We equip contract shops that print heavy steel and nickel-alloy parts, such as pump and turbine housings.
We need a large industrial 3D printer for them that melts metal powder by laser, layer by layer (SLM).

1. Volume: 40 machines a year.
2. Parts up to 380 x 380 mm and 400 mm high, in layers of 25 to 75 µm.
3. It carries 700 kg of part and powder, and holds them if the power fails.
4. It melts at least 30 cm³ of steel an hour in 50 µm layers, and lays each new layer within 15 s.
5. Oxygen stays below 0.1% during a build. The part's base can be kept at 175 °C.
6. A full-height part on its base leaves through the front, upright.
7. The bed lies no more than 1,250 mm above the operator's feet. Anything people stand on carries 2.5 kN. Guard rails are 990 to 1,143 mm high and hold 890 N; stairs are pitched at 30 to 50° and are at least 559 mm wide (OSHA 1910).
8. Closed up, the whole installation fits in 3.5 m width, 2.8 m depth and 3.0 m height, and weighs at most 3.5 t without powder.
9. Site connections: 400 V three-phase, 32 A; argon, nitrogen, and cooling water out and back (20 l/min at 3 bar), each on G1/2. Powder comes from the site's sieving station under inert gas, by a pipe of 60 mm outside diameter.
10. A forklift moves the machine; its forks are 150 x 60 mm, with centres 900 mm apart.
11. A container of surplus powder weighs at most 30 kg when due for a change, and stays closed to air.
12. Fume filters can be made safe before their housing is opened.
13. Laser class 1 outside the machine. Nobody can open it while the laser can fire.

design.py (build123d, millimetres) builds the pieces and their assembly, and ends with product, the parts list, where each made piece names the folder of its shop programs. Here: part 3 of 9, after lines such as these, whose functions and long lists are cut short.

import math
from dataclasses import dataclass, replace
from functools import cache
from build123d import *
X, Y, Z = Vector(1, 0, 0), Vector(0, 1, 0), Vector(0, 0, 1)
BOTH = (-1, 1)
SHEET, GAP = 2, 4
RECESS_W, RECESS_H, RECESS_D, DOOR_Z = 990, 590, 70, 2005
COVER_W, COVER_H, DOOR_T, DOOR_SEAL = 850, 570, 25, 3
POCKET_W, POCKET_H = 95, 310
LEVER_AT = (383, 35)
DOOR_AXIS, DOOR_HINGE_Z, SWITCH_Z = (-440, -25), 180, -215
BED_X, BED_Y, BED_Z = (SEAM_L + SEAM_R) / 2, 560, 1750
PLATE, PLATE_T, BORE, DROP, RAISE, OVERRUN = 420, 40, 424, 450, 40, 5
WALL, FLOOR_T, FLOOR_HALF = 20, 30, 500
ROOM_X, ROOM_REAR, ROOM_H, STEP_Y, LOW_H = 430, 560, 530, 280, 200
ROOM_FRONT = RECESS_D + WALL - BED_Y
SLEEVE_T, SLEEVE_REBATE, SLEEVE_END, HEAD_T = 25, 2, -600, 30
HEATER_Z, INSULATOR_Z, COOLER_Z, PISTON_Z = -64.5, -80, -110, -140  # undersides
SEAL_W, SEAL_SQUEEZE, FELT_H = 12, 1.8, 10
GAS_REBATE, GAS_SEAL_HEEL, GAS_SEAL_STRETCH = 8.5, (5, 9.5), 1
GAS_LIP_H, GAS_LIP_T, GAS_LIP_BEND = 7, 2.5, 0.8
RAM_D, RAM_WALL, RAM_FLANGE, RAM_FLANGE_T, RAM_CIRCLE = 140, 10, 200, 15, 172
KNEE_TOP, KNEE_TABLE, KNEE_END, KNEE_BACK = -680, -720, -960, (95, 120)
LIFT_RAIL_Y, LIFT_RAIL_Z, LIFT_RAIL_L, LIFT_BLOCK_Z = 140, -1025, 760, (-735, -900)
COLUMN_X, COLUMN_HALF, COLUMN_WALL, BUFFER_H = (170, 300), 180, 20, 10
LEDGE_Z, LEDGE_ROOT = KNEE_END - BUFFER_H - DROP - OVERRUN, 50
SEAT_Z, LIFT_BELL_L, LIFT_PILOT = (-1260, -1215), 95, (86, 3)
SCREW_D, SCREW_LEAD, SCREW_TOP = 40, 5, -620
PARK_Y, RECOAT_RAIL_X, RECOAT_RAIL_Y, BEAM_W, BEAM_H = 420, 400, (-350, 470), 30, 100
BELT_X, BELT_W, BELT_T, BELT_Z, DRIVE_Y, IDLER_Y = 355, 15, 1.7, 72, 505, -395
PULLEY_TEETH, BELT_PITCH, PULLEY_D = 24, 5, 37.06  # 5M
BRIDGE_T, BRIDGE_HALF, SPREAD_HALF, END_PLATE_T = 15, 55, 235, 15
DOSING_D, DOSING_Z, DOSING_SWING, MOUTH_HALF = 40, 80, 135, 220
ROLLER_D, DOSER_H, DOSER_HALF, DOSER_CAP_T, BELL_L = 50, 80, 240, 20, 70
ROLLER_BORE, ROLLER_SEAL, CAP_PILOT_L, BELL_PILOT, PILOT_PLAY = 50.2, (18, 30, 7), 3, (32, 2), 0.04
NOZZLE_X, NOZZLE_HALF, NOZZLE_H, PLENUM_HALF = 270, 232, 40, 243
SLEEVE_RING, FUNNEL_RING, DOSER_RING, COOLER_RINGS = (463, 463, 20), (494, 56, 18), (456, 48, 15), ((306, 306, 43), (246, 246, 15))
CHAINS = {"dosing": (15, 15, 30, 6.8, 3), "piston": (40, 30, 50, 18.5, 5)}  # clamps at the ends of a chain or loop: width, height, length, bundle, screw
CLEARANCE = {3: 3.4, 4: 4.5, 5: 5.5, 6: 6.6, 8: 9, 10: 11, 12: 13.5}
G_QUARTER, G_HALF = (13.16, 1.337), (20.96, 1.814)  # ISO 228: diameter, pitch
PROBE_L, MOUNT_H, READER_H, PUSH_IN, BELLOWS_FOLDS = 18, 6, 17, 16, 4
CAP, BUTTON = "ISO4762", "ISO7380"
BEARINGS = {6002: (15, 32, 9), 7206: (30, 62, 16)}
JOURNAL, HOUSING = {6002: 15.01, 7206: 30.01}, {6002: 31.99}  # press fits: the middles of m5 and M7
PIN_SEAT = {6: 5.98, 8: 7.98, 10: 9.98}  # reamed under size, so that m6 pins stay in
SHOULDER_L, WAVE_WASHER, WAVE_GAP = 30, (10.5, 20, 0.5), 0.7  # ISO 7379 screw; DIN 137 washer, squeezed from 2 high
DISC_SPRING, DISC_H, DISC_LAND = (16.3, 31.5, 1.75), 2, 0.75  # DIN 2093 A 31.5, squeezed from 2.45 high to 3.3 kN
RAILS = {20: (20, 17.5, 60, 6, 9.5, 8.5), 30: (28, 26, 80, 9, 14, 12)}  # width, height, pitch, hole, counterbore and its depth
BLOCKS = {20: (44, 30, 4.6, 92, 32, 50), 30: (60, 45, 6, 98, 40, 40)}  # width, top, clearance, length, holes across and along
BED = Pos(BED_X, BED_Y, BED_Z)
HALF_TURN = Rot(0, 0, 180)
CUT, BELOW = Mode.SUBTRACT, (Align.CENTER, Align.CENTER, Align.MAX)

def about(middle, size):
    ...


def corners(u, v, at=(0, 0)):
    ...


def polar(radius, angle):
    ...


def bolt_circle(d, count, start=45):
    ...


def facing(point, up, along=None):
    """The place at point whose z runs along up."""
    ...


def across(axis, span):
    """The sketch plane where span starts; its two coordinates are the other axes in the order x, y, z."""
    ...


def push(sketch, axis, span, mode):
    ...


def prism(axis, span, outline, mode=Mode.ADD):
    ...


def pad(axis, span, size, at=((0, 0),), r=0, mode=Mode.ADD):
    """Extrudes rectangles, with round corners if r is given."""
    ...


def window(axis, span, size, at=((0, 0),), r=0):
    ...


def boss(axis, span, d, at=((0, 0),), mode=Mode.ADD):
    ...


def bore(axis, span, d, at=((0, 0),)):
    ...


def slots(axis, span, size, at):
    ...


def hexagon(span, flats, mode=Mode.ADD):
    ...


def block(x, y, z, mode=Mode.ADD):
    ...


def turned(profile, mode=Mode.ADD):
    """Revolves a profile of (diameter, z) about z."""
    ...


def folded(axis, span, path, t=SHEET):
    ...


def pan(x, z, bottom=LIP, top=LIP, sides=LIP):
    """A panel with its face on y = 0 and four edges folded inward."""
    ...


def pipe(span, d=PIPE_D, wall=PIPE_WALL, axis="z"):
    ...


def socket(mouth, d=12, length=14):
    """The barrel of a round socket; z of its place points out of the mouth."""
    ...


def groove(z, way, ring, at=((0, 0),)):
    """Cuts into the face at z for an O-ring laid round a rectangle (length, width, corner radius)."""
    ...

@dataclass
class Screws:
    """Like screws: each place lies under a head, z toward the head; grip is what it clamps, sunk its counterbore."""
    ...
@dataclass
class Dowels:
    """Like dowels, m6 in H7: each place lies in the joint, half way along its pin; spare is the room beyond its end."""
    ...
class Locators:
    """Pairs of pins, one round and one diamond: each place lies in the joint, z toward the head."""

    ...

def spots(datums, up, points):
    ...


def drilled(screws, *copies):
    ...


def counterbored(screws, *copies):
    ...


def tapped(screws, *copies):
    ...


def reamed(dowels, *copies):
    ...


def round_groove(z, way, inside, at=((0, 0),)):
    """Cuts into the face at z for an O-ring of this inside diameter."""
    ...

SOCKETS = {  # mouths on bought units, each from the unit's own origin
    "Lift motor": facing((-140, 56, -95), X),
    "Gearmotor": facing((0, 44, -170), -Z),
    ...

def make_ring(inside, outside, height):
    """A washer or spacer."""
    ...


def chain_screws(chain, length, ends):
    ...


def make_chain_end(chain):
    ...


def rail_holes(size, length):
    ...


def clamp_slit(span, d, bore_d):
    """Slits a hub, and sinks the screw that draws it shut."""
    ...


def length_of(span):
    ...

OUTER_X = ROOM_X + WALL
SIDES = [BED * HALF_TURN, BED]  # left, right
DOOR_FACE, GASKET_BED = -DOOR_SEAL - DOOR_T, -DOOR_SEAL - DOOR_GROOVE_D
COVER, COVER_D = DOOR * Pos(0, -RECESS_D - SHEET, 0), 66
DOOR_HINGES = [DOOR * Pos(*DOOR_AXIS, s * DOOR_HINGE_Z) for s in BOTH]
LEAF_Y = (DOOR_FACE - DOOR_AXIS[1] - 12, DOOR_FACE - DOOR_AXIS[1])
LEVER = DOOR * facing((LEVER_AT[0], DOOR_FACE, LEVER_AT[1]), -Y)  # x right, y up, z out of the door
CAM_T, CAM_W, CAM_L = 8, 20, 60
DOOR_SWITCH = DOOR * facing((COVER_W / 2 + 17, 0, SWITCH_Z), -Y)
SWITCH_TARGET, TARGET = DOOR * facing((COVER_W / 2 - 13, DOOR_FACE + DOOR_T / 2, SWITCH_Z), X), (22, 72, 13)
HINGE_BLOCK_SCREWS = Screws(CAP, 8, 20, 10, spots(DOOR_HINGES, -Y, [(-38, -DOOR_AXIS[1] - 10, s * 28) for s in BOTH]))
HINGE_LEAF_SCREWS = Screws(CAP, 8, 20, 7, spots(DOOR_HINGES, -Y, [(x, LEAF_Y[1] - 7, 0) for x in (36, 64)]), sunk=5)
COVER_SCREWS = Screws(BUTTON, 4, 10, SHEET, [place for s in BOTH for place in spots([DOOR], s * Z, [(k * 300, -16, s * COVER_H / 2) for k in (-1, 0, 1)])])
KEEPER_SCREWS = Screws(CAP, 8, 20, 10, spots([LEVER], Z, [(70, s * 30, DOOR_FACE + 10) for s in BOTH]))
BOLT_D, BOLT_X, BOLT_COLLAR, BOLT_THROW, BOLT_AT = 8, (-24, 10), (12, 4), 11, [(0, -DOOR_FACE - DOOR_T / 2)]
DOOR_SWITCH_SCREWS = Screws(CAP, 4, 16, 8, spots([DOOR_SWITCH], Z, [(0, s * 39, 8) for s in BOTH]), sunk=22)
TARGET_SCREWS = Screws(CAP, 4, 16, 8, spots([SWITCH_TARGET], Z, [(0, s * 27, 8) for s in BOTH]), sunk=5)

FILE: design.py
def make_door_cover():
    with BuildPart() as cover:
        pan(about(0, COVER_W), about(0, COVER_H), COVER_D, COVER_D, COVER_D)
        block((COVER_W / 2 - POCKET_W, COVER_W / 2), (0, COVER_D), about(0, POCKET_H), CUT)
        for s in BOTH:  # notches for the hinge leaves
            block((-COVER_W / 2, -COVER_W / 2 + SHEET), (30, COVER_D), about(s * DOOR_HINGE_Z, 44), CUT)
        block((COVER_W / 2 - SHEET, COVER_W / 2), (42, COVER_D), about(SWITCH_Z, TARGET[1] + 4), CUT)  # for the switch's target
        drilled(COVER_SCREWS, COVER)
    return cover.part


def make_lever_pocket():
    edge, back, half = COVER_W / 2 - 2 * SHEET, COVER_W / 2 - POCKET_W, POCKET_H / 2
    with BuildPart() as pocket:
        folded("y", (-RECESS_D, DOOR_FACE - 0.5), [(edge, -half), (back, -half), (back, half), (edge, half)])
    return pocket.part


def make_door_hinge_block():
    wall = -DOOR_AXIS[1]
    with BuildPart() as hinge:
        block((-50, 12), (wall - 10, wall), (-40, 40))
        block((-12, 12), (0, wall), (-40, 40))
        boss("z", (-40, 40), 24)
        block((-12, 12), (-12, wall - 10), (-20.1, 20.1), CUT)
        block((-28, -14), (8, wall), (-11, 11))  # heel that stops the leaf
        bore("z", (-40, 40), PIN_SEAT[10])
        drilled(HINGE_BLOCK_SCREWS, DOOR_HINGES[0])
    return hinge.part


def make_door_hinge_leaf():
    with BuildPart() as leaf:
        prism("z", (-20, 20), [(-8, LEAF_Y[1]), (-8, -22), (8, -22), (15, LEAF_Y[0], 6), (78, LEAF_Y[0]), (78, LEAF_Y[1])])
        boss("z", (-20, 20), 24)
        fillet([edge for edge in leaf.edges().filter_by(Axis.Z) if edge.center().length < 12.1 and edge.center().Y < -1], 4.5)
        bore("z", (-20, 20), 10.1)
        counterbored(HINGE_LEAF_SCREWS, DOOR_HINGES[0])
    return leaf.part


def make_door_lever():
    with BuildPart() as lever:
        boss("z", (CAM_T, 34), 30)
        prism("z", (34, 58), [(-21, 11), (21, 11), (21, 37, 4), (-21, 37, 4)])
        prism("x", (-16, 16), [(15, 34), (-20, 34), (-40, 47, 10), (-44, 47), (-44, 58), (-11, 54.5), (15, 54.5)])
        prism("x", (-11, 11), [(-44, 47), (-118, 47, 4), (-118, 58, 4), (-44, 58)])
        bore("z", (CAM_T, 58), 10)
        bore("z", (SHOULDER_L - WAVE_GAP, 58), WAVE_WASHER[1] + 1)
    return lever.part


def make_lever_cam():
    with BuildPart() as cam:
        boss("z", (0, CAM_T), 36)
        pad("z", (0, CAM_T), (CAM_L, CAM_W), [(CAM_L / 2, 0)], r=3)
        bore("z", (0, CAM_T), 10.2)
    return cam.part


def make_door_keeper():
    near, far = COVER_W / 2 - LEVER_AT[0] + 4, CAM_L + 20
    with BuildPart() as keeper:
        block((near, far + 10), (-42, 42), (DOOR_FACE, DOOR_FACE + 10))
        block((near, far), (-18, 18), (DOOR_FACE, CAM_T + 9))
        # the ramp draws the cam in; the floor of the slot stops it
        prism("x", (near, CAM_L + 3), [(-CAM_W / 2, -5, 3.5), (18, -5), (18, CAM_T + 3), (2, CAM_T), (-CAM_W / 2, CAM_T)], CUT)
        bore("x", (near, CAM_L + 3), 8, [(3 - CAM_W / 2, CAM_T - 1)])  # relief for the cam's edge
        drilled(KEEPER_SCREWS, LEVER)
    return keeper.part


def make_door_switch():
    with BuildPart() as switch:  # guard lock: a spring shoots its bolt; the coil draws it once the blower stands and oxygen and heat are safe
        pad("z", (0, 30), (45, 92), [(10, 0)], r=3)
        socket(SOCKETS["Door switch"], 10, 26)  # it is plugged behind the wall
        bore("x", BOLT_X, BOLT_D + 0.1, BOLT_AT)
        bore("x", (BOLT_X[1] - BOLT_COLLAR[1], BOLT_X[1] + BOLT_THROW), BOLT_COLLAR[0] + 0.1, BOLT_AT)
        counterbored(DOOR_SWITCH_SCREWS, DOOR_SWITCH)
    return switch.part


def make_door_bolt():
    with BuildPart() as bolt:
        boss("x", BOLT_X, BOLT_D, BOLT_AT)
        chamfer(bolt.edges().sort_by(Axis.X)[0], 1)
        boss("x", (BOLT_X[1] - BOLT_COLLAR[1], BOLT_X[1]), BOLT_COLLAR[0], BOLT_AT)
    return bolt.part


def make_switch_target():
    with BuildPart() as target:
        pad("z", (0, TARGET[2]), TARGET[:2], r=3)
        bore("z", (4, TARGET[2]), BOLT_D + 1.5)  # takes the bolt
        counterbored(TARGET_SCREWS, SWITCH_TARGET)
    return target.part


# ================================================================ sleeve, piston and lift
SLEEVE_Z, SLEEVE_MID, SLEEVE_OUT = (SLEEVE_END, -FLOOR_T), (BORE + SLEEVE_T) / 2, BORE / 2 + SLEEVE_T
HEAD_Z = SLEEVE_END - HEAD_T
PISTON, BORE_CORNER_R = BORE - 2, 8
RAIL_SEAT_X = KNEE_BACK[1] + BLOCKS[30][1]
LIFT_RAILS = [BED * facing((RAIL_SEAT_X, s * LIFT_RAIL_Y, LIFT_RAIL_Z), -X, Z) for s in BOTH]
LIFT_BLOCKS = [BED * facing((RAIL_SEAT_X, s * LIFT_RAIL_Y, z), -X, Z) for z in LIFT_BLOCK_Z for s in BOTH]
BUFFERS_AT = [(sum(KNEE_BACK) / 2, s * LIFT_RAIL_Y) for s in BOTH]
LIFT_BUFFERS = [BED * facing((*at, z), up) for z, up in ((KNEE_TOP, Z), (KNEE_END, -Z)) for at in BUFFERS_AT]
BALL_NUT = BED * Pos(0, 0, KNEE_TOP)  # its flange bears straight on the ram's foot
NUT_HOLES = [polar(39, middle + angle) for middle in (90, 270) for angle in (-45, -15, 15, 45)]  # DIN 69051, size 40
SCREW_SEAT = BED * Pos(0, 0, SEAT_Z[1])
SCREW_BEARINGS = [SCREW_SEAT * Pos(0, 0, -k * BEARINGS[7206][2]) for k in (1, 2)]
PAIR_W, SPACER_L = 2 * BEARINGS[7206][2], 15
LIFT_MOTOR = BED * Pos(0, 0, SEAT_Z[0] - LIFT_BELL_L)
SLEEVE_ROW = (-180, -60, 60, 180)
# The stack screws are tight on steel sleeves. Heater plate and insulator grow along radial slots, which keep them centred, under disc springs.
STACK_CIRCLE, STACK_HEAD_Z, STACK_SLOT, SPRING_SEAT_D = 370, -PLATE_T - 11, (20, 16.1), 36
STACK_AT, PLATE_SCREWS_AT = bolt_circle(STACK_CIRCLE, 4, 0), corners(198, 198)  # the plate's screws and jacks leave a 380 square free
STACK_SLEEVE, STACK_COLLAR = (10.5, 16, STACK_HEAD_Z - INSULATOR_Z), (20, 2)
SPRING_SEAT_Z = STACK_HEAD_Z - STACK_COLLAR[1] - DISC_H
SCALE_Y, SCALE_T, SCALE_L, READER_Z, READER_GAP = -95, 1.5, DROP + RAISE + 40, 20, 0.5
SCALE_Z, READER_X = KNEE_END + READER_Z + (RAISE - DROP) / 2, RAIL_SEAT_X - SCALE_T - READER_GAP - READER_H
READER, READER_LEAD_AT, READER_ARM_T = BED * Pos(0, SCALE_Y, KNEE_END), (-115, -820), 6

SLEEVE_TOP_SCREWS = Screws(CAP, 10, 35, 19, spots([BED], Z, [p for s in BOTH for u in SLEEVE_ROW for p in ((u, s * SLEEVE_MID, -11), (s * SLEEVE_MID, u, -11))]), sunk=11)
SLEEVE_SCREWS = Screws(CAP, 8, 30, 16 - SLEEVE_REBATE, spots(SIDES, Y, [(s * SLEEVE_MID, SLEEVE_OUT - 9, -75 - k * 120) for s in BOTH for k in range(5)]), sunk=9)
HEAD_SCREWS = Screws(CAP, 10, 50, HEAD_T, spots([BED], -Z, [(u, s * SLEEVE_MID, HEAD_Z) for s in BOTH for u in SLEEVE_ROW]))
COLUMN_SCREWS = Screws(CAP, 12, 45, 17, spots([BED], Z, [(x, y, SLEEVE_END - 13) for x in (185, 275) for y in (-105, 0, 105)]), sunk=13)
LIFT_RAIL_SCREWS = Screws(CAP, 8, 30, 14, spots(LIFT_RAILS, Z, [(*at, 14) for at in rail_holes(30, LIFT_RAIL_L)]))
LIFT_BLOCK_SCREWS = Screws(CAP, 8, 35, length_of(KNEE_BACK), spots(LIFT_BLOCKS, Z, [(*at, RAIL_SEAT_X - KNEE_BACK[0]) for at in corners(20, 20)]))
BALL_NUT_SCREWS = Screws(CAP, 8, 30, 14, spots([BALL_NUT], -Z, [(*at, -14) for at in NUT_HOLES]))
BEARING_CAP_SCREWS = Screws(CAP, 6, 20, 10, spots([SCREW_SEAT], Z, [(*at, 10) for at in bolt_circle(80, 4, 0)]))
LIFT_BELL_SCREWS = Screws(CAP, 8, 30, 16, spots([LIFT_MOTOR], -Z, [(*at, LIFT_BELL_L - 16) for at in corners(30, 57)]))
LIFT_MOTOR_SCREWS = Screws(CAP, 6, 20, 10, spots([LIFT_MOTOR], -Z, [(*at, -10) for at in bolt_circle(100, 4)]))
RAM_FOOT_SCREWS = Screws(CAP, 10, 35, RAM_FLANGE_T, spots([BED], Z, [(*at, KNEE_TOP + RAM_FLANGE_T) for at in bolt_circle(RAM_CIRCLE, 6, 0)]))
RAM_TOP_SCREWS = Screws(CAP, 10, 35, 19, spots([BED], Z, [(*at, COOLER_Z - 11) for at in bolt_circle(RAM_CIRCLE, 6, 0)]), sunk=11)
STACK_SCREWS = Screws(CAP, 10, 50, STACK_SLEEVE[2], spots([BED], Z, [(*at, STACK_HEAD_Z) for at in STACK_AT]), sunk=11)
COOLER_SCREWS = Screws(CAP, 8, 30, 16, spots([BED], Z, [(*at, COOLER_Z + 16) for at in corners(175, 110) + corners(110, 175)]), sunk=14)  # shut the water channel and clamp the gas seal
PLATE_SCREWS = Screws(CAP, 8, 35, 21, spots([BED], Z, [(*at, -19) for at in PLATE_SCREWS_AT]), sunk=19)
JACK_D, JACK_L, JACKS_AT = 10, 20, corners(197, 174)
SCREW_SEAL = (SCREW_D, 52, 5)
READER_ARM_SCREWS = Screws(CAP, 5, 16, 8, spots([READER], -Z, [(sum(KNEE_BACK) / 2 + s * 5.5, 0, -8) for s in BOTH]))
READER_SCREWS = Screws(CAP, 3, 10, READER_ARM_T, spots([READER], -X, [(READER_X - READER_ARM_T, 0, READER_Z + s * 9) for s in BOTH]))
WATER_PORTS = [(-140, s * 35) for s in BOTH]
HEATER, HEATER_T, LEAD_HOLE, LEAD_AT, LEAD_O_RING = 340, 4, 28, (-98, -80), 32
SLEEVE_PINS = Locators([BED * facing((0, s * SLEEVE_MID, z), way * Z) for z, way in zip(SLEEVE_Z, BOTH) for s in BOTH])
COLUMN_DOWELS = Dowels(8, 24, spots([BED], Z, [(230, s * 150, HEAD_Z) for s in BOTH]))
KNEE_NOSE, KNEE_FORK, KNEE_RIB, KNEE_HALF, NUT_WAY = -110, 82, 102, LIFT_RAIL_Y + 35, 125
SEAT_X, SEAT_HALF, LEDGE_X, CAST_RELIEF, RAIL_PAD_W, RAIL_SHOULDER = (-60, 52), 70, (KNEE_BACK[0] - 5, KNEE_BACK[1] + 5), 3, 44, 3.5
DATUM_Y = LIFT_RAIL_Y + RAILS[30][0] / 2
CHAIN_ARM_X, CHAIN_ARM_T, CHAIN_Z = (-310, -195), 5, (KNEE_TOP + KNEE_TABLE) / 2
LOOP_CLAMPS = [BED * facing((x, 0, CHAIN_Z), -X) for x in (KNEE_NOSE, CHAIN_ARM_X[0])]  # moving, fixed
LOOP_SCREWS = chain_screws("piston", 16, LOOP_CLAMPS)
CHAIN_ARM_SCREWS = Screws(CAP, 6, 20, CHAIN_ARM_T, spots([BED], -Z, [(CHAIN_ARM_X[1] - 22, s * 25, HEAD_Z - CHAIN_ARM_T) for s in BOTH]))


def make_sleeve_face_wall():
    with BuildPart() as wall:
        block((-SLEEVE_OUT, SLEEVE_OUT), (BORE / 2, SLEEVE_OUT), SLEEVE_Z)
        for s in BOTH:  # rebates set the bore's width; the side walls are bedded in them gas-tight, in anaerobic sealant
            block((s * BORE / 2, s * SLEEVE_OUT), (BORE / 2, BORE / 2 + SLEEVE_REBATE), SLEEVE_Z, CUT)
        counterbored(SLEEVE_SCREWS, BED)
        tapped(SLEEVE_TOP_SCREWS, BED)
        tapped(HEAD_SCREWS, BED)
        reamed(SLEEVE_PINS.shanks, BED)
    return wall.part


def make_sleeve_side_wall():
    with BuildPart() as wall:
        block((BORE / 2, SLEEVE_OUT), about(0, BORE + 2 * SLEEVE_REBATE), SLEEVE_Z)
        tapped(SLEEVE_SCREWS, BED)
        tapped(SLEEVE_TOP_SCREWS, BED)
    return wall.part


def make_build_plate():
    with BuildPart() as plate:
        pad("z", (-PLATE_T, 0), (PLATE, PLATE))
        chamfer(plate.edges().filter_by(Axis.Z), 6)
        chamfer(plate.edges().group_by(Axis.Z)[0], 2)  # leads it into the bore
        for s in BOTH:  # M10 for the lifting tongs' studs
            bore("x", (s * (PLATE / 2 - 22), s * PLATE / 2), 10, [(0, -PLATE_T / 2)])
        counterbored(PLATE_SCREWS, BED)
        bore("z", (-PLATE_T, 0), JACK_D, JACKS_AT)  # a jack screw beside each screw levels the plate to the blade
        bore("z", (JACK_L - PLATE_T, 0), JACK_D + 2, JACKS_AT)
    return plate.part


def radial_slots(z):
    with BuildSketch(across("z", z)) as sketch:
        with PolarLocations(STACK_CIRCLE / 2, len(STACK_AT)):
            SlotOverall(*STACK_SLOT)
    push(sketch, "z", z, CUT)


def make_stack_sleeve():
    (inside, d, length), (collar_d, collar_t) = STACK_SLEEVE, STACK_COLLAR
    with BuildPart() as sleeve:  # its length under the collar sets the disc spring's squeeze
        turned([(inside, 0), (d, 0), (d, length - collar_t), (collar_d, length - collar_t), (collar_d, length), (inside, length)])
    return sleeve.part


def make_heater_plate():
    with BuildPart() as plate:
        pad("z", (HEATER_Z, -PLATE_T), (PLATE, PLATE), r=12)
        window("z", (HEATER_Z, HEATER_Z + HEATER_T), (HEATER + 0.4, HEATER + 0.4), r=10)
        bore("z", (SPRING_SEAT_Z, -PLATE_T), SPRING_SEAT_D, STACK_AT)
        radial_slots((HEATER_Z, SPRING_SEAT_Z))
        tapped(PLATE_SCREWS, BED)
    return plate.part


def make_plate_heater():
    with BuildPart() as heater:
        pad("z", (HEATER_Z, HEATER_Z + HEATER_T), (HEATER, HEATER), r=12)
        boss("z", (HEATER_Z - 12, HEATER_Z), 24, [LEAD_AT])  # terminal block of the element, the control couple and the limit couple
    return heater.part


def make_piston_insulator():
    with BuildPart() as plate:  # smaller than the piston, as it grows by 3 when hot
        pad("z", (INSULATOR_Z, HEATER_Z), (PISTON - 4, PISTON - 4), r=10)
        bore("z", (INSULATOR_Z, HEATER_Z), LEAD_HOLE, [LEAD_AT])
        radial_slots((INSULATOR_Z, HEATER_Z))
    return plate.part


def seal_carrier(z, rebate, lead_hole, corner_r=2):
    """A piston plate with a rebate round its top for a seal."""
    pad("z", (z[0], z[1] - rebate), (PISTON, PISTON), r=corner_r)
    pad("z", z, (BORE - 2 * SEAL_W, BORE - 2 * SEAL_W), r=6)
    bore("z", z, lead_hole, [LEAD_AT])


def make_piston_cooler():
    with BuildPart() as plate:  # its corners pass those of the chamber's floor: it lifts out for a change of the gas seal
        seal_carrier((COOLER_Z, INSULATOR_Z), FELT_H, LEAD_HOLE, BORE_CORNER_R - 2)
        round_groove(COOLER_Z, 1, LEAD_O_RING, [LEAD_AT])
        with BuildSketch(Plane.XY.offset(COOLER_Z)):  # water channel, from port to port
            RectangleRounded(296, 296, 38)
            RectangleRounded(264, 264, 22, mode=CUT)
            with Locations((WATER_PORTS[0][0], 0)):
                Rectangle(20, 2 * WATER_PORTS[1][1], mode=CUT)
            with Locations(*WATER_PORTS):
                Circle(8)
        extrude(amount=10, mode=CUT)
        for ring in COOLER_RINGS:
            groove(COOLER_Z, 1, ring)
        bore("z", (COOLER_Z, INSULATOR_Z), STACK_SCREWS.d, STACK_AT)
        counterbored(COOLER_SCREWS, BED)
    return plate.part


def make_piston_base():
    with BuildPart() as plate:
        seal_carrier((PISTON_Z, COOLER_Z), GAS_REBATE, 16)  # M16 x 1.5 for the gland
        bore("z", (PISTON_Z, COOLER_Z), G_QUARTER[0], WATER_PORTS)  # G1/4 ports
        counterbored(RAM_TOP_SCREWS, BED)
        tapped(COOLER_SCREWS, BED)
    return plate.part

def make_powder_seal():
    with BuildPart() as seal:
        pad("z", (0, FELT_H), (BORE + 2 * SEAL_SQUEEZE,) * 2)
        window("z", (0, FELT_H), (BORE - 2 * SEAL_W,) * 2, r=6)
    return seal.part


def make_gas_seal():
    core, tip = BORE - 2 * SEAL_W, BORE + 2 * GAS_LIP_BEND
    heel = core + 2 * GAS_SEAL_HEEL[0]
    with BuildPart() as seal:  # the cooler clamps its heel; only the thin lip, which the gas presses on, touches the sleeve
        for sections, mode in ((((0, heel + 2 * GAS_LIP_T), (GAS_LIP_H, tip)), Mode.ADD), (((2, heel + GAS_LIP_T), (GAS_LIP_H, tip - 2 * GAS_LIP_T)), CUT)):
            for z, side in sections:
                with BuildSketch(Plane.XY.offset(z)):
                    Rectangle(side, side)
            loft(ruled=True, mode=mode)
        pad("z", (0, GAS_SEAL_HEEL[1]), (heel, heel), r=6)
        window("z", (0, GAS_SEAL_HEEL[1]), (core - GAS_SEAL_STRETCH,) * 2, r=6)
    return seal.part


def make_ram():
    with BuildPart() as ram:
        pipe((0, PISTON_Z - KNEE_TOP - 2 * RAM_FLANGE_T), RAM_D, RAM_WALL)
    return ram.part


def make_ram_top_flange():
    with BuildPart() as flange:
        pipe((0, RAM_FLANGE_T), RAM_FLANGE, 50)
        bore("z", (0, RAM_FLANGE_T), RAM_TOP_SCREWS.d, bolt_circle(RAM_CIRCLE, 6, 0))
    return flange.part


def make_ram_foot_flange():
    with BuildPart() as flange:
        pipe((0, RAM_FLANGE_T), RAM_FLANGE, (RAM_FLANGE - SCREW_D - 6) / 2)
        bore("z", (0, RAM_FLANGE_T), BALL_NUT_SCREWS.d, NUT_HOLES)
        bore("z", (0, RAM_FLANGE_T), CLEARANCE[RAM_FOOT_SCREWS.d], bolt_circle(RAM_CIRCLE, 6, 0))
    return flange.part


def make_lift_head():
    with BuildPart() as head:
        block((-SLEEVE_OUT, COLUMN_X[1]), (-SLEEVE_OUT - 5, SLEEVE_OUT + 5), (HEAD_Z, SLEEVE_END))
        window("z", (HEAD_Z, SLEEVE_END), (RAM_FLANGE + 90, RAM_FLANGE + 20), [(-35, 0)], r=40)  # ram and water hoses; the rim round it roofs the rails and the scale
        drilled(HEAD_SCREWS, BED)
        counterbored(COLUMN_SCREWS, BED)
        tapped(CHAIN_ARM_SCREWS, BED)
        reamed(SLEEVE_PINS.heads, BED)
        reamed(COLUMN_DOWELS, BED)
    return head.part


def column_casting(stock=0):
    """The ribbed box, with stock on the pads that are machined."""
    (face, back), foot, inner = COLUMN_X, LEDGE_Z - CAST_RELIEF - LEDGE_ROOT, COLUMN_HALF - COLUMN_WALL
    rib_pitch, (under, over) = (HEAD_Z - 35 - foot) / 4, SEAT_Z
    nose = [(SEAT_X[0], SEAT_HALF, 20), (SEAT_X[0], -SEAT_HALF, 20)]
    with BuildPart() as column:
        block(COLUMN_X, (-COLUMN_HALF, COLUMN_HALF), (foot, HEAD_Z + stock))
        fillet(column.edges().filter_by(Axis.Z).group_by(Axis.X)[-1], 8)
        window("x", (face + COLUMN_WALL, back), (2 * inner, rib_pitch - 16), [(0, foot + 8 + (k + 0.5) * rib_pitch) for k in range(4)], r=15)
        fillet(column.edges().filter_by_position(Axis.X, *about(face + COLUMN_WALL, 1)), 8)
        pad("x", (RAIL_SEAT_X - stock, face), (RAIL_PAD_W, LIFT_RAIL_L + 10), [(s * LIFT_RAIL_Y, LIFT_RAIL_Z) for s in BOTH])
        block((RAIL_SEAT_X - RAIL_SHOULDER - stock, face), (DATUM_Y - stock, LIFT_RAIL_Y + RAIL_PAD_W / 2), about(LIFT_RAIL_Z, LIFT_RAIL_L + 10))  # the master rail's datum
        pad("x", (RAIL_SEAT_X - stock, face), (16, SCALE_L + 10), [(SCALE_Y, SCALE_Z)])
        prism("z", (under + CAST_RELIEF, over - CAST_RELIEF), [(face, -SEAT_HALF), (face, SEAT_HALF), *nose])  # seat of the screw's bearings
        prism("z", (under - stock, over + stock), [(SEAT_X[1], -SEAT_HALF), (SEAT_X[1], SEAT_HALF), *nose])
        for s in BOTH:
            prism("y", (s * (SEAT_HALF - 16), s * SEAT_HALF), [(SEAT_X[1] + 6, under + CAST_RELIEF), (face, under + CAST_RELIEF), (face, LEDGE_Z)])
            prism("y", (s * 110, s * COLUMN_HALF), [(face, foot), (LEDGE_X[0], LEDGE_Z - LEDGE_ROOT / 2, 5), (LEDGE_X[0], LEDGE_Z + stock), (LEDGE_X[1], LEDGE_Z + stock),
                                                    (LEDGE_X[1], LEDGE_Z - CAST_RELIEF), (face, LEDGE_Z - CAST_RELIEF)])  # ledges that stop the knee
        bore("z", (under - stock, over + stock), 54 - 2 * stock)
    return column.part


def make_lift_column():
    with BuildPart() as column:
        add(column_casting())
        bore("z", (SEAT_Z[1] - PAIR_W, SEAT_Z[1]), BEARINGS[7206][1])
        bore("z", (SEAT_Z[0], SEAT_Z[0] + LIFT_PILOT[1] + 1), LIFT_PILOT[0])
        reamed(COLUMN_DOWELS, BED)
        for screws in (COLUMN_SCREWS, LIFT_RAIL_SCREWS, BEARING_CAP_SCREWS, LIFT_BELL_SCREWS):
            tapped(screws, BED)
    return column.part


def knee_casting(stock=0):
    """Table, ribs and a forked back, with stock on the faces that are machined."""
    fork, half, top, end, under, nose = KNEE_FORK, KNEE_HALF, KNEE_TOP + stock, KNEE_END - stock, KNEE_TABLE, KNEE_NOSE
    with BuildPart() as knee:
        prism("x", (KNEE_BACK[0], KNEE_BACK[1] + stock),
              [(-half, top), (-half, end), (-fork, end), (-fork, KNEE_TABLE - 20, 15), (fork, KNEE_TABLE - 20, 15), (fork, end), (half, end), (half, top)])
        block((nose, KNEE_BACK[0]), (-KNEE_RIB, KNEE_RIB), (under, top))
        bore("z", (under, top), NUT_WAY)
        for s in BOTH:
            prism("y", (s * fork, s * KNEE_RIB), [(nose, under), (KNEE_BACK[0], under), (KNEE_BACK[0], KNEE_END + CAST_RELIEF), (nose, KNEE_TABLE - 20, 15)])
    return knee.part


def make_lift_knee():
    with BuildPart() as knee:
        add(knee_casting())
        for z in ((KNEE_TOP - 14, KNEE_TOP), (KNEE_END, KNEE_END + 14)):
            bore("z", z, 6, BUFFERS_AT)
        bore("x", KNEE_BACK, 14, [READER_LEAD_AT])
        drilled(LIFT_BLOCK_SCREWS, BED)
        for screws in (RAM_FOOT_SCREWS, READER_ARM_SCREWS, LOOP_SCREWS):
            tapped(screws, BED)
    return knee.part


def make_chain_arm():
    with BuildPart() as arm:
        folded("y", (-40, 40), [(CHAIN_ARM_X[1], HEAD_Z), (CHAIN_ARM_X[0], HEAD_Z), (CHAIN_ARM_X[0], CHAIN_Z - 25)], CHAIN_ARM_T)
        drilled(CHAIN_ARM_SCREWS, BED)
        tapped(LOOP_SCREWS, BED)
    return arm.part


def make_lift_scale():
    with BuildPart() as tape:
        pad("x", (-SCALE_T, 0), (10, SCALE_L))
    return tape.part


def make_reader_arm():
    start, top = KNEE_BACK[0], 2 * READER_Z
    with BuildPart() as arm:
        prism("y", (-10, 10), [(start, -8), (READER_X, -8), (READER_X, top), (READER_X - READER_ARM_T, top), (READER_X - READER_ARM_T, 0, 5), (start, 0)])
        drilled(READER_ARM_SCREWS, READER)
        drilled(READER_SCREWS, READER)
    return arm.part


def make_scale_reader():
    with BuildPart() as reader:
        pad("z", (0, READER_H), (16.5, 36), r=1)
        socket(SOCKETS["Scale reader"], 8)
        bore("z", (0, 6), READER_SCREWS.d, [(0, s * 9) for s in BOTH])
    return reader.part


def make_lift_buffer():
    with BuildPart() as buffer:
        turned([(0, -10), (6, -10), (6, 0), (24, 0), (22, BUFFER_H), (0, BUFFER_H)])
    return buffer.part


def make_ball_screw():
    with BuildPart() as screw:  # from its shoulder: 7206 journal with M30 x 1.5, then the coupling's seat
        turned([(0, -92), (20, -92), (20, -57), (30, -57), (30, 0), (SCREW_D, 0), (SCREW_D, SCREW_TOP - SEAT_Z[1]), (0, SCREW_TOP - SEAT_Z[1])])
        boss("z", (-PAIR_W, 0), JOURNAL[7206])
    return screw.part


def make_ball_nut():
    with BuildPart() as nut:
        turned([(SCREW_D + 0.1, 0), (93, 0), (93, -14), (63, -14), (63, -64), (SCREW_D + 0.1, -64)])
        for s in BOTH:
            block((s * 35, s * 47), (-47, 47), (-14, 0), CUT)
        block((-4, 4), (-57, -44), (-11, -3))
        boss("z", (-22, -11), 6, [(0, -53)])  # angled grease nipple
        bore("z", (-14, 0), 9, NUT_HOLES)
    return nut.part


def make_bearing_cap():
    with BuildPart() as cap:  # its nose clamps the outer rings; its flange stays off the column
        turned([(54, 0), (61, 0), (61, 0.5), (100, 0.5), (100, 10), (SCREW_D + 2, 10), (SCREW_D + 2, 2), (54, 2)])
        bore("z", (10 - SCREW_SEAL[2], 10), SCREW_SEAL[1])  # a lip seal keeps powder from the bearings
        drilled(BEARING_CAP_SCREWS, SCREW_SEAT)
    return cap.part


def make_bearing_spacer():
    return make_ring(30.1, 39, SPACER_L)


def make_locknut():
    with BuildPart() as nut:  # KM 6
        pipe((0, 7), 45, 7.5)
        window("z", (0, 7), (5, 5), bolt_circle(46, 4, 0))
    return nut.part


def make_lift_bell():
    with BuildPart() as bell:  # takes a square 90 planetary flange
        pad("z", (0, LIFT_BELL_L), (90, 90))
        pad("z", (LIFT_BELL_L - LIFT_BELL_SCREWS.grip, LIFT_BELL_L), (90, 138))
        boss("z", (LIFT_BELL_L, LIFT_BELL_L + LIFT_PILOT[1]), LIFT_PILOT[0] - PILOT_PLAY)  # centres it in the column
        bore("z", (0, LIFT_BELL_L + LIFT_PILOT[1]), 80)
        window("x", (-45, -30), (36, 66), [(0, 50)], r=8)  # for the coupling's clamp screws
        drilled(LIFT_BELL_SCREWS, LIFT_MOTOR)
        tapped(LIFT_MOTOR_SCREWS, LIFT_MOTOR)
    return bell.part


def make_lift_motor():
    with BuildPart() as motor:
        boss("z", (0, 5), 79.96)
        pad("z", (-10, 0), (90, 90), r=6)
        boss("z", (-50, -10), 86)
        pad("z", (-140, -50), (90, 90), r=12)  # bevel stage
        pad("x", (-215, -45), (80, 80), [(0, -95)], r=10)  # servo and brake
        boss("x", (-245, -215), 70, [(0, -95)])  # encoder
        block((-190, -150), (40, 68), (-110, -80))
        socket(SOCKETS["Lift motor"], 17)
        bore("z", (-20, 5), 22.1)
        drilled(LIFT_MOTOR_SCREWS, LIFT_MOTOR)
    return motor.part


def make_motor_shaft(d, length):
    with BuildPart() as shaft:
        boss("z", (-20, length), d)
    return shaft.part


# ================================================================ recoater
CARRIAGE = BED * Pos(0, PARK_Y, 0)
CARRIAGE_ENDS = [CARRIAGE * HALF_TURN, CARRIAGE]
BRIDGE_Z = BEAM_H + BLOCKS[20][1]
BRIDGE_TOP = BRIDGE_Z + BRIDGE_T
TROUGH_ENDS = [end * Pos(0, 0, BRIDGE_TOP) for end in CARRIAGE_ENDS]
END_X = SPREAD_HALF + END_PLATE_T
BEAM_IN = RECOAT_RAIL_X - BEAM_W / 2
BEAM_Y, BEAM_TOE = (ROOM_FRONT + 10, ROOM_REAR - 2), 28
STRAND_Z = BELT_Z + PULLEY_D / 2
RECOAT_RANGE = (RECOAT_RAIL_Y[0] + BLOCKS[20][3] / 2 - PARK_Y, RECOAT_RAIL_Y[1] - BLOCKS[20][3] / 2 - PARK_Y)
BEAMS = [BED * Pos(s * RECOAT_RAIL_X, 0, 0) for s in BOTH]
SHIM_L, SHIM_T, SHIM_BLANK_T, BEAM_SCREW_IN, BEAM_PIN_IN = 200, 3, 4, 13, 50
BEAM_SHIMS = [beam * Pos(0, y, 0) * turn for beam in BEAMS for y, turn in zip(BEAM_Y, (Location(), HALF_TURN))]
RECOAT_RAILS = [beam * facing((0, sum(RECOAT_RAIL_Y) / 2, BEAM_H), Z, Y) for beam in BEAMS]
RECOAT_BLOCKS = [beam * facing((0, PARK_Y, BEAM_H), Z, -Y) for beam in BEAMS]
RECOAT_STOPS = [beam * Pos(0, y + s * 10, BEAM_H) for y, s in zip(RECOAT_RAIL_Y, BOTH) for beam in BEAMS]
PULLEYS = [BED * facing((s * BEAM_IN, DRIVE_Y, BELT_Z), -s * X) for s in BOTH]
SHAFT_BEARINGS = [BED * facing((s * BEAM_IN, DRIVE_Y, BELT_Z), s * X) for s in BOTH]
IDLERS = [BED * facing((s * BEAM_IN, IDLER_Y, BELT_Z), -s * X, Y) for s in BOTH]  # x rearward
SLIDE_X, SLIDE_W, SLIDE_T, TAKE_UP, SLIDE_SLOTS = (-19, 75), 24, 14, 8, (34, 60)
BELT_CLAMPS = [CARRIAGE * Pos(s * BELT_X, 0, 0) for s in BOTH]
DOSING = CARRIAGE * Pos(0, 0, DOSING_Z)
# A lip seal in each end plate's nose shuts the powder in. The right bearing lies between its seat's floor and the actuator's pilot; the left one floats either way.
SEAL_NOSE, BEARING_FLOAT, DOSING_SEAT_X = (DOSING_D - 0.4, 8), 1, END_X - BELL_PILOT[1] - BEARINGS[6002][2]
NOSE_X, DOSING_SHOULDERS, KEY_X = SPREAD_HALF - SEAL_NOSE[1], (-DOSING_SEAT_X - BEARING_FLOAT, DOSING_SEAT_X), END_X + 11
DOSING_SEALS = [DOSING * facing((s * NOSE_X, 0, 0), s * X) for s in BOTH]
DOSING_BEARINGS = [DOSING * facing((x, 0, 0), s * X) for x, s in zip(DOSING_SHOULDERS, BOTH)]
DOSING_COVER, ACTUATOR = [DOSING * facing((s * END_X, 0, 0), s * X) for s in BOTH]
ACTUATOR_FLANGE, ACTUATOR_HOLES = (54, 54), bolt_circle(60, 4)
FEED = BED * Pos(0, PARK_Y, LOW_H + WALL + DOSER_H / 2)
BELLS = [BED * facing((OUTER_X, DRIVE_Y, BELT_Z), X), FEED * facing((DOSER_HALF + DOSER_CAP_T, 0, 0), X)]  # recoater, feed roller
GEARMOTORS = [bell * Pos(0, 0, BELL_L) * Rot(0, 180, 0) for bell in BELLS]
GEARBOX_HOLES = bolt_circle(70, 4)  # square 60 planetary flange
CROSS_SHAFT_D, SHAFT_SEAL = 14.97, (15, 26, 7)  # the shaft slides through all four bearings and is bonded in them
SHAFT_IN_BELL, CLAMP, CLAMP_T, CLAMP_TEETH, TOOTH_GAP = 34, (40, 64), 6, 12, (3.2, 2.2)
BLADE_T, BLADE_Z, BLADE_SETTING, HOLDER_Z = 4, (0.05, 24), 1, (8, 58)
DOSING_L, THROAT_H = 431, 15  # the powder falls over more than the bore's width
DOSING_POCKET, HUB_BORE, HUB_PLAY = (6, 2), 12, 0.01  # 5 cm3 a swing: 25 um over the bore, and a tenth to spare
WHEEL_Z, IDLER_Z, IDLER_RACE_D = about(BEAM_IN - BELT_X, BELT_W + 5), about(BEAM_IN - BELT_X, BELT_W + 7), 18

BEAM_SCREWS = Screws(CAP, 8, 35, 21, spots(BEAMS, Z, [(0, y, 21) for y in (BEAM_Y[0] + BEAM_SCREW_IN, BEAM_Y[1] - BEAM_SCREW_IN)]), sunk=9)
SLIDE_SCREWS = Screws(CAP, 6, 25, SLIDE_T, spots(IDLERS, Z, [(x, 0, 0) for x in SLIDE_SLOTS]))
TAKE_UP_SCREWS = Screws(CAP, 5, 25, IDLER_Y + SLIDE_X[0] - BEAM_Y[0] - BEAM_TOE, spots(IDLERS, -X, [(BEAM_Y[0] + BEAM_TOE - IDLER_Y, 0, -SLIDE_T / 2)]))
RECOAT_RAIL_SCREWS = Screws(CAP, 5, 20, 9, spots(RECOAT_RAILS, Z, [(*at, 9) for at in rail_holes(20, length_of(RECOAT_RAIL_Y))]))
RECOAT_STOP_SCREWS = Screws(CAP, 6, 25, 15, spots(RECOAT_STOPS, Z, [(0, 0, 15)]), sunk=7)
BRIDGE_SCREWS = Screws(CAP, 5, 20, BRIDGE_T, spots(RECOAT_BLOCKS, Z, [(*at, BRIDGE_TOP - BEAM_H) for at in corners(25, 16)]))
BELT_CLAMP_SCREWS = Screws(CAP, 5, 25, BRIDGE_T, spots(BELT_CLAMPS, Z, [(0, s * 15, BRIDGE_TOP) for s in BOTH]))
CLAMP_PLATE_SCREWS = Screws(CAP, 5, 16, CLAMP_T + BELT_T, spots(BELT_CLAMPS, -Z, [(*at, STRAND_Z - CLAMP_T) for at in corners(14, 20)]))
HANGER_SCREWS = Screws(CAP, 6, 25, BRIDGE_T, spots(CARRIAGE_ENDS, Z, [(END_X - END_PLATE_T / 2, s * 36, BRIDGE_TOP) for s in BOTH]))
END_PLATE_SCREWS = Screws(CAP, 5, 16, 9, spots(CARRIAGE_ENDS, X, [(END_X - 6, y, z) for y, z in ((-11, 110), (11, 110), (0, 33), (0, 46))]), sunk=6)
END_DOWELS_AT = [(s * 22, 117) for s in BOTH]
END_PLATE_DOWELS = Dowels(8, 24, spots(CARRIAGE_ENDS, X, [(SPREAD_HALF, *at) for at in END_DOWELS_AT]))  # centre the bearings on the housing's bore
IDLER_SCREWS = Screws(CAP, 10, 35, length_of(IDLER_Z), spots(IDLERS, Z, [(0, 0, IDLER_Z[1])]))
BLADE_SCREWS = Screws(CAP, 4, 16, 10, spots([CARRIAGE], -Y, [((k - 2.5) * 84, -8, 17) for k in range(6)]))
ACTUATOR_SCREWS = Screws(CAP, 4, 16, 8, spots([ACTUATOR], Z, [(*at, 8) for at in ACTUATOR_HOLES]))
DOSING_COVER_SCREWS = Screws(BUTTON, 4, 10, SHEET, spots([DOSING_COVER], Z, [(*at, SHEET) for at in ACTUATOR_HOLES]))
TROUGH_SCREWS = Screws(BUTTON, 5, 10, 3, spots([CARRIAGE], Z, [(*at, BRIDGE_TOP + 3) for at in corners(MOUTH_HALF + 14, 15)]))
RECOATER_MOTOR_SCREWS = Screws(CAP, 5, 90, BELL_L + 8, spots(GEARMOTORS[:1], -Z, [(*at, -8) for at in GEARBOX_HOLES]))
TROUGH = [(20, 3), (44, 46)]  # inside of the travelling hopper: half width, height
BEAM_PINS = Locators(spots(BEAMS, Z, [(0, y, 0) for y in (BEAM_Y[0] + BEAM_PIN_IN, BEAM_Y[1] - BEAM_PIN_IN)]))
# Guards and hoods keep the powder from belts and rails; they are alike on both sides, about the middle of the belts.
GUARDS = [BED * Pos(0, (DRIVE_Y + IDLER_Y) / 2, 0) * turn for turn in (HALF_TURN, Location())]
GUARD_L, GUARD_T, GUARD_SPACER, RAIL_HOOD_X, RAIL_HOOD_Z = DRIVE_Y - IDLER_Y + 60, 1.5, 55, 300, BRIDGE_TOP + 9
GUARD_X = BEAM_IN - GUARD_SPACER - GUARD_T
GUARD_SPACER_Z = BELT_Z - 5  # half way between the lower strand's teeth and the belt clamp's screws
GUARD_SCREWS = Screws(BUTTON, 5, 10, GUARD_T, spots(GUARDS, -X, [(GUARD_X, s * 250, GUARD_SPACER_Z) for s in BOTH]))
GUARD_STUDS = Screws(CAP, 5, 8, 0, [place * Pos(0, 0, -GUARD_SPACER - GUARD_T) for place in GUARD_SCREWS.places])
RAIL_HOOD_SCREWS = Screws(BUTTON, 5, 10, SHEET, spots(GUARDS, -X, [(ROOM_X - SHEET, k * 380, RAIL_HOOD_Z + 28) for k in (-1, 0, 1)]))
DOSING_CHAIN_X, CARRIER_X, CARRIER_Z = (308, 418), (256, 284), RAIL_HOOD_Z + 19
DOSING_BEND_Y = PARK_Y + 20
DOSING_CHAIN_ENDS = [CARRIAGE * Pos(DOSING_CHAIN_X[0], 0, CARRIER_Z) * Rot(0, 180, 0), GUARDS[1] * Pos(DOSING_CHAIN_X[1], 0, RAIL_HOOD_Z + SHEET)]  # moving, fixed
DOSING_CHAIN_SCREWS = chain_screws("dosing", 10, DOSING_CHAIN_ENDS)
CARRIER_SCREWS = Screws(BUTTON, 4, 10, SHEET, spots([CARRIAGE], Z, [(CARRIER_X[0] + 10, s * 8, BRIDGE_TOP + SHEET) for s in BOTH]))
# Each drive pulley runs between two bearings, one in the rail beam and one in a bracket on it, so that the belts do not bow the cross shaft
PULLEY_BRACKETS = [BED * Pos(0, DRIVE_Y, 0) * turn for turn in (HALF_TURN, Location())]
CHEEK_X, CHEEK_W, CHEEK_FOOT_Z = (GUARD_X - 16.5, GUARD_X - 2.5), 50, (SHIM_T + 1, NOZZLE_H - 1)
CHEEK_HOLES = [(-15, 13), (15, 30)]  # the screws; the pins lie on the other diagonal
BRACKET_BEARINGS = spots(PULLEY_BRACKETS, -X, [(CHEEK_X[1], 0, BELT_Z)])
BRACKET_GRIP = 13
BRACKET_SCREWS = Screws(CAP, 6, 25, BRACKET_GRIP, spots(PULLEY_BRACKETS, -X, [(BEAM_IN - BRACKET_GRIP, *at) for at in CHEEK_HOLES]), sunk=BEAM_IN - BRACKET_GRIP - CHEEK_X[0])
BRACKET_PINS = Locators(spots(PULLEY_BRACKETS, -X, [(BEAM_IN, -y, z) for y, z in CHEEK_HOLES[::-1]]))


def rail_beam(side):
    (front, rear), x, arch, place = BEAM_Y, about(0, BEAM_W), NOZZLE_HALF + 25, BEAMS[side > 0]
    inside = -side * BEAM_W / 2
    with BuildPart() as beam:
        prism("x", x, [(front, SHIM_T), (-arch, SHIM_T), (-arch, NOZZLE_H + 5, 10), (arch, NOZZLE_H + 5, 10), (arch, SHIM_T), (rear, SHIM_T), (rear, 30), (rear - BEAM_TOE, 30, 6),
                       (rear - BEAM_TOE, BEAM_H), (front + BEAM_TOE, BEAM_H), (front + BEAM_TOE, 30, 6), (front, 30)])
        if side > 0:  # the master rail's datum
            block((RAILS[20][0] / 2, x[1]), (front + BEAM_TOE, rear - BEAM_TOE), (BEAM_H, BEAM_H + RAIL_SHOULDER))
        bore("x", x, 26, [(DRIVE_Y, BELT_Z)])
        bore("x", (inside, inside + side * BEARINGS[6002][2]), HOUSING[6002], [(DRIVE_Y, BELT_Z)])
        window("x", (inside, inside + side * SLIDE_T), (length_of(SLIDE_X) + TAKE_UP + 2, SLIDE_W + 0.1), [(IDLER_Y + sum(SLIDE_X) / 2, BELT_Z)], r=5)
        counterbored(BEAM_SCREWS, place)
        drilled(TAKE_UP_SCREWS, place)
        reamed(BEAM_PINS.heads, place)
        reamed(BRACKET_PINS.shanks, place)
        for screws in (RECOAT_RAIL_SCREWS, RECOAT_STOP_SCREWS, SLIDE_SCREWS, GUARD_STUDS, BRACKET_SCREWS):
            tapped(screws, place)
    return beam.part


def make_left_rail_beam():
    return rail_beam(-1)


def make_right_rail_beam():
    return rail_beam(1)


def make_pulley_bracket():
    y, axis = about(0, CHEEK_W), [(0, BELT_Z)]
    with BuildPart() as bracket:  # its foot passes under the belt guard
        block(CHEEK_X, y, (CHEEK_FOOT_Z[0], BELT_Z + CHEEK_W / 2))
        fillet(bracket.edges().filter_by(Axis.X).group_by(Axis.Z)[-1], 10)
        block((CHEEK_X[1], BEAM_IN), y, CHEEK_FOOT_Z)
        bore("x", CHEEK_X, 26, axis)
        bore("x", (CHEEK_X[1] - BEARINGS[6002][2], CHEEK_X[1]), HOUSING[6002], axis)
        counterbored(BRACKET_SCREWS, PULLEY_BRACKETS[1])
        reamed(BRACKET_PINS.heads, PULLEY_BRACKETS[1])
    return bracket.part


def make_beam_shim(t=SHIM_T):
    with BuildPart() as shim:  # ground at assembly to suit its seat, until a gauge on the carriage reads the blade's track within 0.02 over the stroke
        block(about(0, BEAM_W), (0, SHIM_L), (0, t))
        bore("z", (0, t), CLEARANCE[BEAM_SCREWS.d], [(0, BEAM_SCREW_IN), (0, BEAM_PIN_IN)])
    return shim.part


def make_belt_guard():
    with BuildPart() as guard:  # it lies on the gas nozzle; the slots pass the cross shaft and show the idler's axle
        folded("y", about(0, GUARD_L), [(GUARD_X, BRIDGE_Z - 3), (GUARD_X, NOZZLE_H + 0.5), (BEAM_IN - 1, NOZZLE_H + 0.5)], GUARD_T)
        slots("x", (GUARD_X, GUARD_X + GUARD_T), (80, 20), [(s * GUARD_L / 2, BELT_Z) for s in BOTH])
        drilled(GUARD_SCREWS, GUARDS[1])
    return guard.part


def make_guard_spacer():
    with BuildPart() as spacer:
        hexagon((0, GUARD_SPACER), 8)
        boss("z", (-GUARD_STUDS.length, 0), GUARD_STUDS.d)
        bore("z", (GUARD_SPACER - 10, GUARD_SPACER), GUARD_SCREWS.d)
    return spacer.part


def make_dosing_chain():
    width, height, length, _, _ = CHAINS["dosing"]
    span, start, end = length_of(DOSING_CHAIN_X), length / 2, DOSING_BEND_Y - GUARDS[1].position.Y + BED_Y
    with BuildPart() as chain:  # on its side, from its fixed bracket, as it lies with the recoater parked; its links roll on as that moves
        add(make_chain_end("dosing"))
        for wall, mode in ((0, Mode.ADD), (1.5, CUT)):
            with BuildSketch(Plane.XY.offset(wall)) as track:
                with Locations((-span / 2, end)):
                    Circle((span + width) / 2 - wall)
                    Circle((span - width) / 2 + wall, mode=CUT)
                    Rectangle(2 * span, span, align=(Align.CENTER, Align.MAX), mode=CUT)
                with Locations((0, (start + end) / 2)):
                    Rectangle(width - 2 * wall, end - start)
            extrude(track.sketch, amount=height - 2 * wall, mode=mode)
        window("x", about(0, width), (12, height - 3), [(start + 15 + k * 20, height / 2) for k in range(int(end - start) // 20)])
    return chain.part


def make_rail_hood():
    with BuildPart() as hood:  # the dosing actuator's chain glides on the right one
        folded("y", about(0, GUARD_L), [(RAIL_HOOD_X, RAIL_HOOD_Z), (ROOM_X, RAIL_HOOD_Z), (ROOM_X, RAIL_HOOD_Z + 38)])
        drilled(RAIL_HOOD_SCREWS, GUARDS[1])
        tapped(DOSING_CHAIN_SCREWS.only(2, 3), GUARDS[1])
    return hood.part


def make_chain_carrier():
    foot, web = CARRIER_X
    with BuildPart() as carrier:
        folded("y", (-15, 15), [(foot, BRIDGE_TOP), (web, BRIDGE_TOP), (web, CARRIER_Z), (DOSING_CHAIN_X[0] + 20, CARRIER_Z)])
        drilled(CARRIER_SCREWS, CARRIAGE)
        tapped(DOSING_CHAIN_SCREWS, CARRIAGE)
    return carrier.part


def make_idler_slide():
    z = (-SLIDE_T, 0)
    with BuildPart() as slide:
        pad("z", z, (length_of(SLIDE_X), SLIDE_W), [(sum(SLIDE_X) / 2, 0)], r=5)
        slots("z", z, (CLEARANCE[6] + TAKE_UP, CLEARANCE[6]), [(x, 0) for x in SLIDE_SLOTS])
        boss("z", (0, IDLER_Z[0]), 22)  # post for the idler's bearing
        tapped(IDLER_SCREWS, IDLERS[0])
        tapped(TAKE_UP_SCREWS, IDLERS[0])
    return slide.part


def make_recoater_stop():
    with BuildPart() as stop:
        boss("z", (0, 22), 20)
        counterbored(RECOAT_STOP_SCREWS, RECOAT_STOPS[0])
    return stop.part


def make_cross_shaft():
    with BuildPart() as shaft:
        boss("z", (-OUTER_X - RECOAT_RAIL_X, SHAFT_IN_BELL), CROSS_SHAFT_D)
        chamfer(shaft.edges().filter_by(GeomType.CIRCLE), 1)
    return shaft.part


def belt_wheel():
    """A flanged 5M wheel, from the rail beam's face inward."""
    teeth = about(BEAM_IN - BELT_X, BELT_W + 2)
    boss("z", teeth, PULLEY_D)
    bore("z", teeth, 3.1, bolt_circle(PULLEY_D - 1.1, PULLEY_TEETH, 7.5))
    boss("z", (teeth[0] - 1.5, teeth[0]), 43)
    boss("z", (teeth[1], teeth[1] + 1.5), 43)


def make_drive_pulley():
    with BuildPart() as pulley:
        belt_wheel()
        boss("z", (0, WHEEL_Z[0]), 20)
        boss("z", (WHEEL_Z[1], 52), 30)
        bore("z", (0, 52), BEARINGS[6002][0])
        clamp_slit((42, 52), 30, BEARINGS[6002][0])
    return pulley.part


def make_idler_pulley():
    with BuildPart() as pulley:  # it is the outer ring of a sealed double-row ball bearing, which lies under the belt's middle
        belt_wheel()
        bore("z", IDLER_Z, IDLER_RACE_D + 0.1)
        for s in BOTH:
            bore("z", about(sum(IDLER_Z) / 2 + s * 5, 4.1), IDLER_RACE_D + 6.1)
    return pulley.part


def make_idler_race():
    with BuildPart() as race:  # the inner ring with its two rows of balls
        boss("z", IDLER_Z, IDLER_RACE_D)
        for s in BOTH:
            boss("z", about(sum(IDLER_Z) / 2 + s * 5, 4), IDLER_RACE_D + 6)
        bore("z", IDLER_Z, IDLER_SCREWS.d + 0.1)
    return race.part


def make_timing_belt():
    x = about(0, BELT_W)
    with BuildPart() as belt:  # drawn without its teeth
        with BuildSketch(across("x", x)):
            SlotCenterToCenter(DRIVE_Y - IDLER_Y, PULLEY_D + 2 * BELT_T)
            SlotCenterToCenter(DRIVE_Y - IDLER_Y, PULLEY_D, mode=CUT)
        extrude(amount=BELT_W)
    return belt.part


def make_belt_clamp():
    with BuildPart() as clamp:
        pad("z", (STRAND_Z + BELT_T, BRIDGE_Z), CLAMP, r=3)
        tapped(BELT_CLAMP_SCREWS, BELT_CLAMPS[0])
        tapped(CLAMP_PLATE_SCREWS, BELT_CLAMPS[0])
    return clamp.part


def make_belt_clamp_plate():
    width, depth = TOOTH_GAP
    with BuildPart() as plate:  # holds each end of the open belt by six teeth
        pad("z", (STRAND_Z - CLAMP_T, STRAND_Z), CLAMP, r=3)
        slots("z", (STRAND_Z - depth, STRAND_Z), (BELT_W + 4, width), [(0, (k + 0.5 - CLAMP_TEETH / 2) * BELT_PITCH) for k in range(CLAMP_TEETH)])
        drilled(CLAMP_PLATE_SCREWS, BELT_CLAMPS[0])
    return plate.part


def make_recoater_bridge():
    z = (BRIDGE_Z, BRIDGE_TOP)
    with BuildPart() as bridge:
        pad("z", z, (2 * RECOAT_RAIL_X + 48, 2 * BRIDGE_HALF), r=6)
        window("z", z, (2 * MOUTH_HALF, 2 * TROUGH[0][0]), r=5)
        for screws in (BRIDGE_SCREWS, BELT_CLAMP_SCREWS, HANGER_SCREWS):
            drilled(screws, CARRIAGE)
        tapped(TROUGH_SCREWS, CARRIAGE)
        tapped(CARRIER_SCREWS, CARRIAGE)
    return bridge.part


def make_trough_flange():
    with BuildPart() as flange:
        pad("z", (0, 3), (2 * MOUTH_HALF + 46, 58), r=3)
        window("z", (0, 3), (2 * MOUTH_HALF, 2 * TROUGH[0][0]), r=1)
        drilled(TROUGH_SCREWS, TROUGH_ENDS[1])
    return flange.part


def make_trough_side():
    (throat, foot), rim = TROUGH
    with BuildPart() as side:
        folded("x", (-MOUTH_HALF, MOUTH_HALF), [rim, (throat, foot + 12), (throat, foot)])
    return side.part
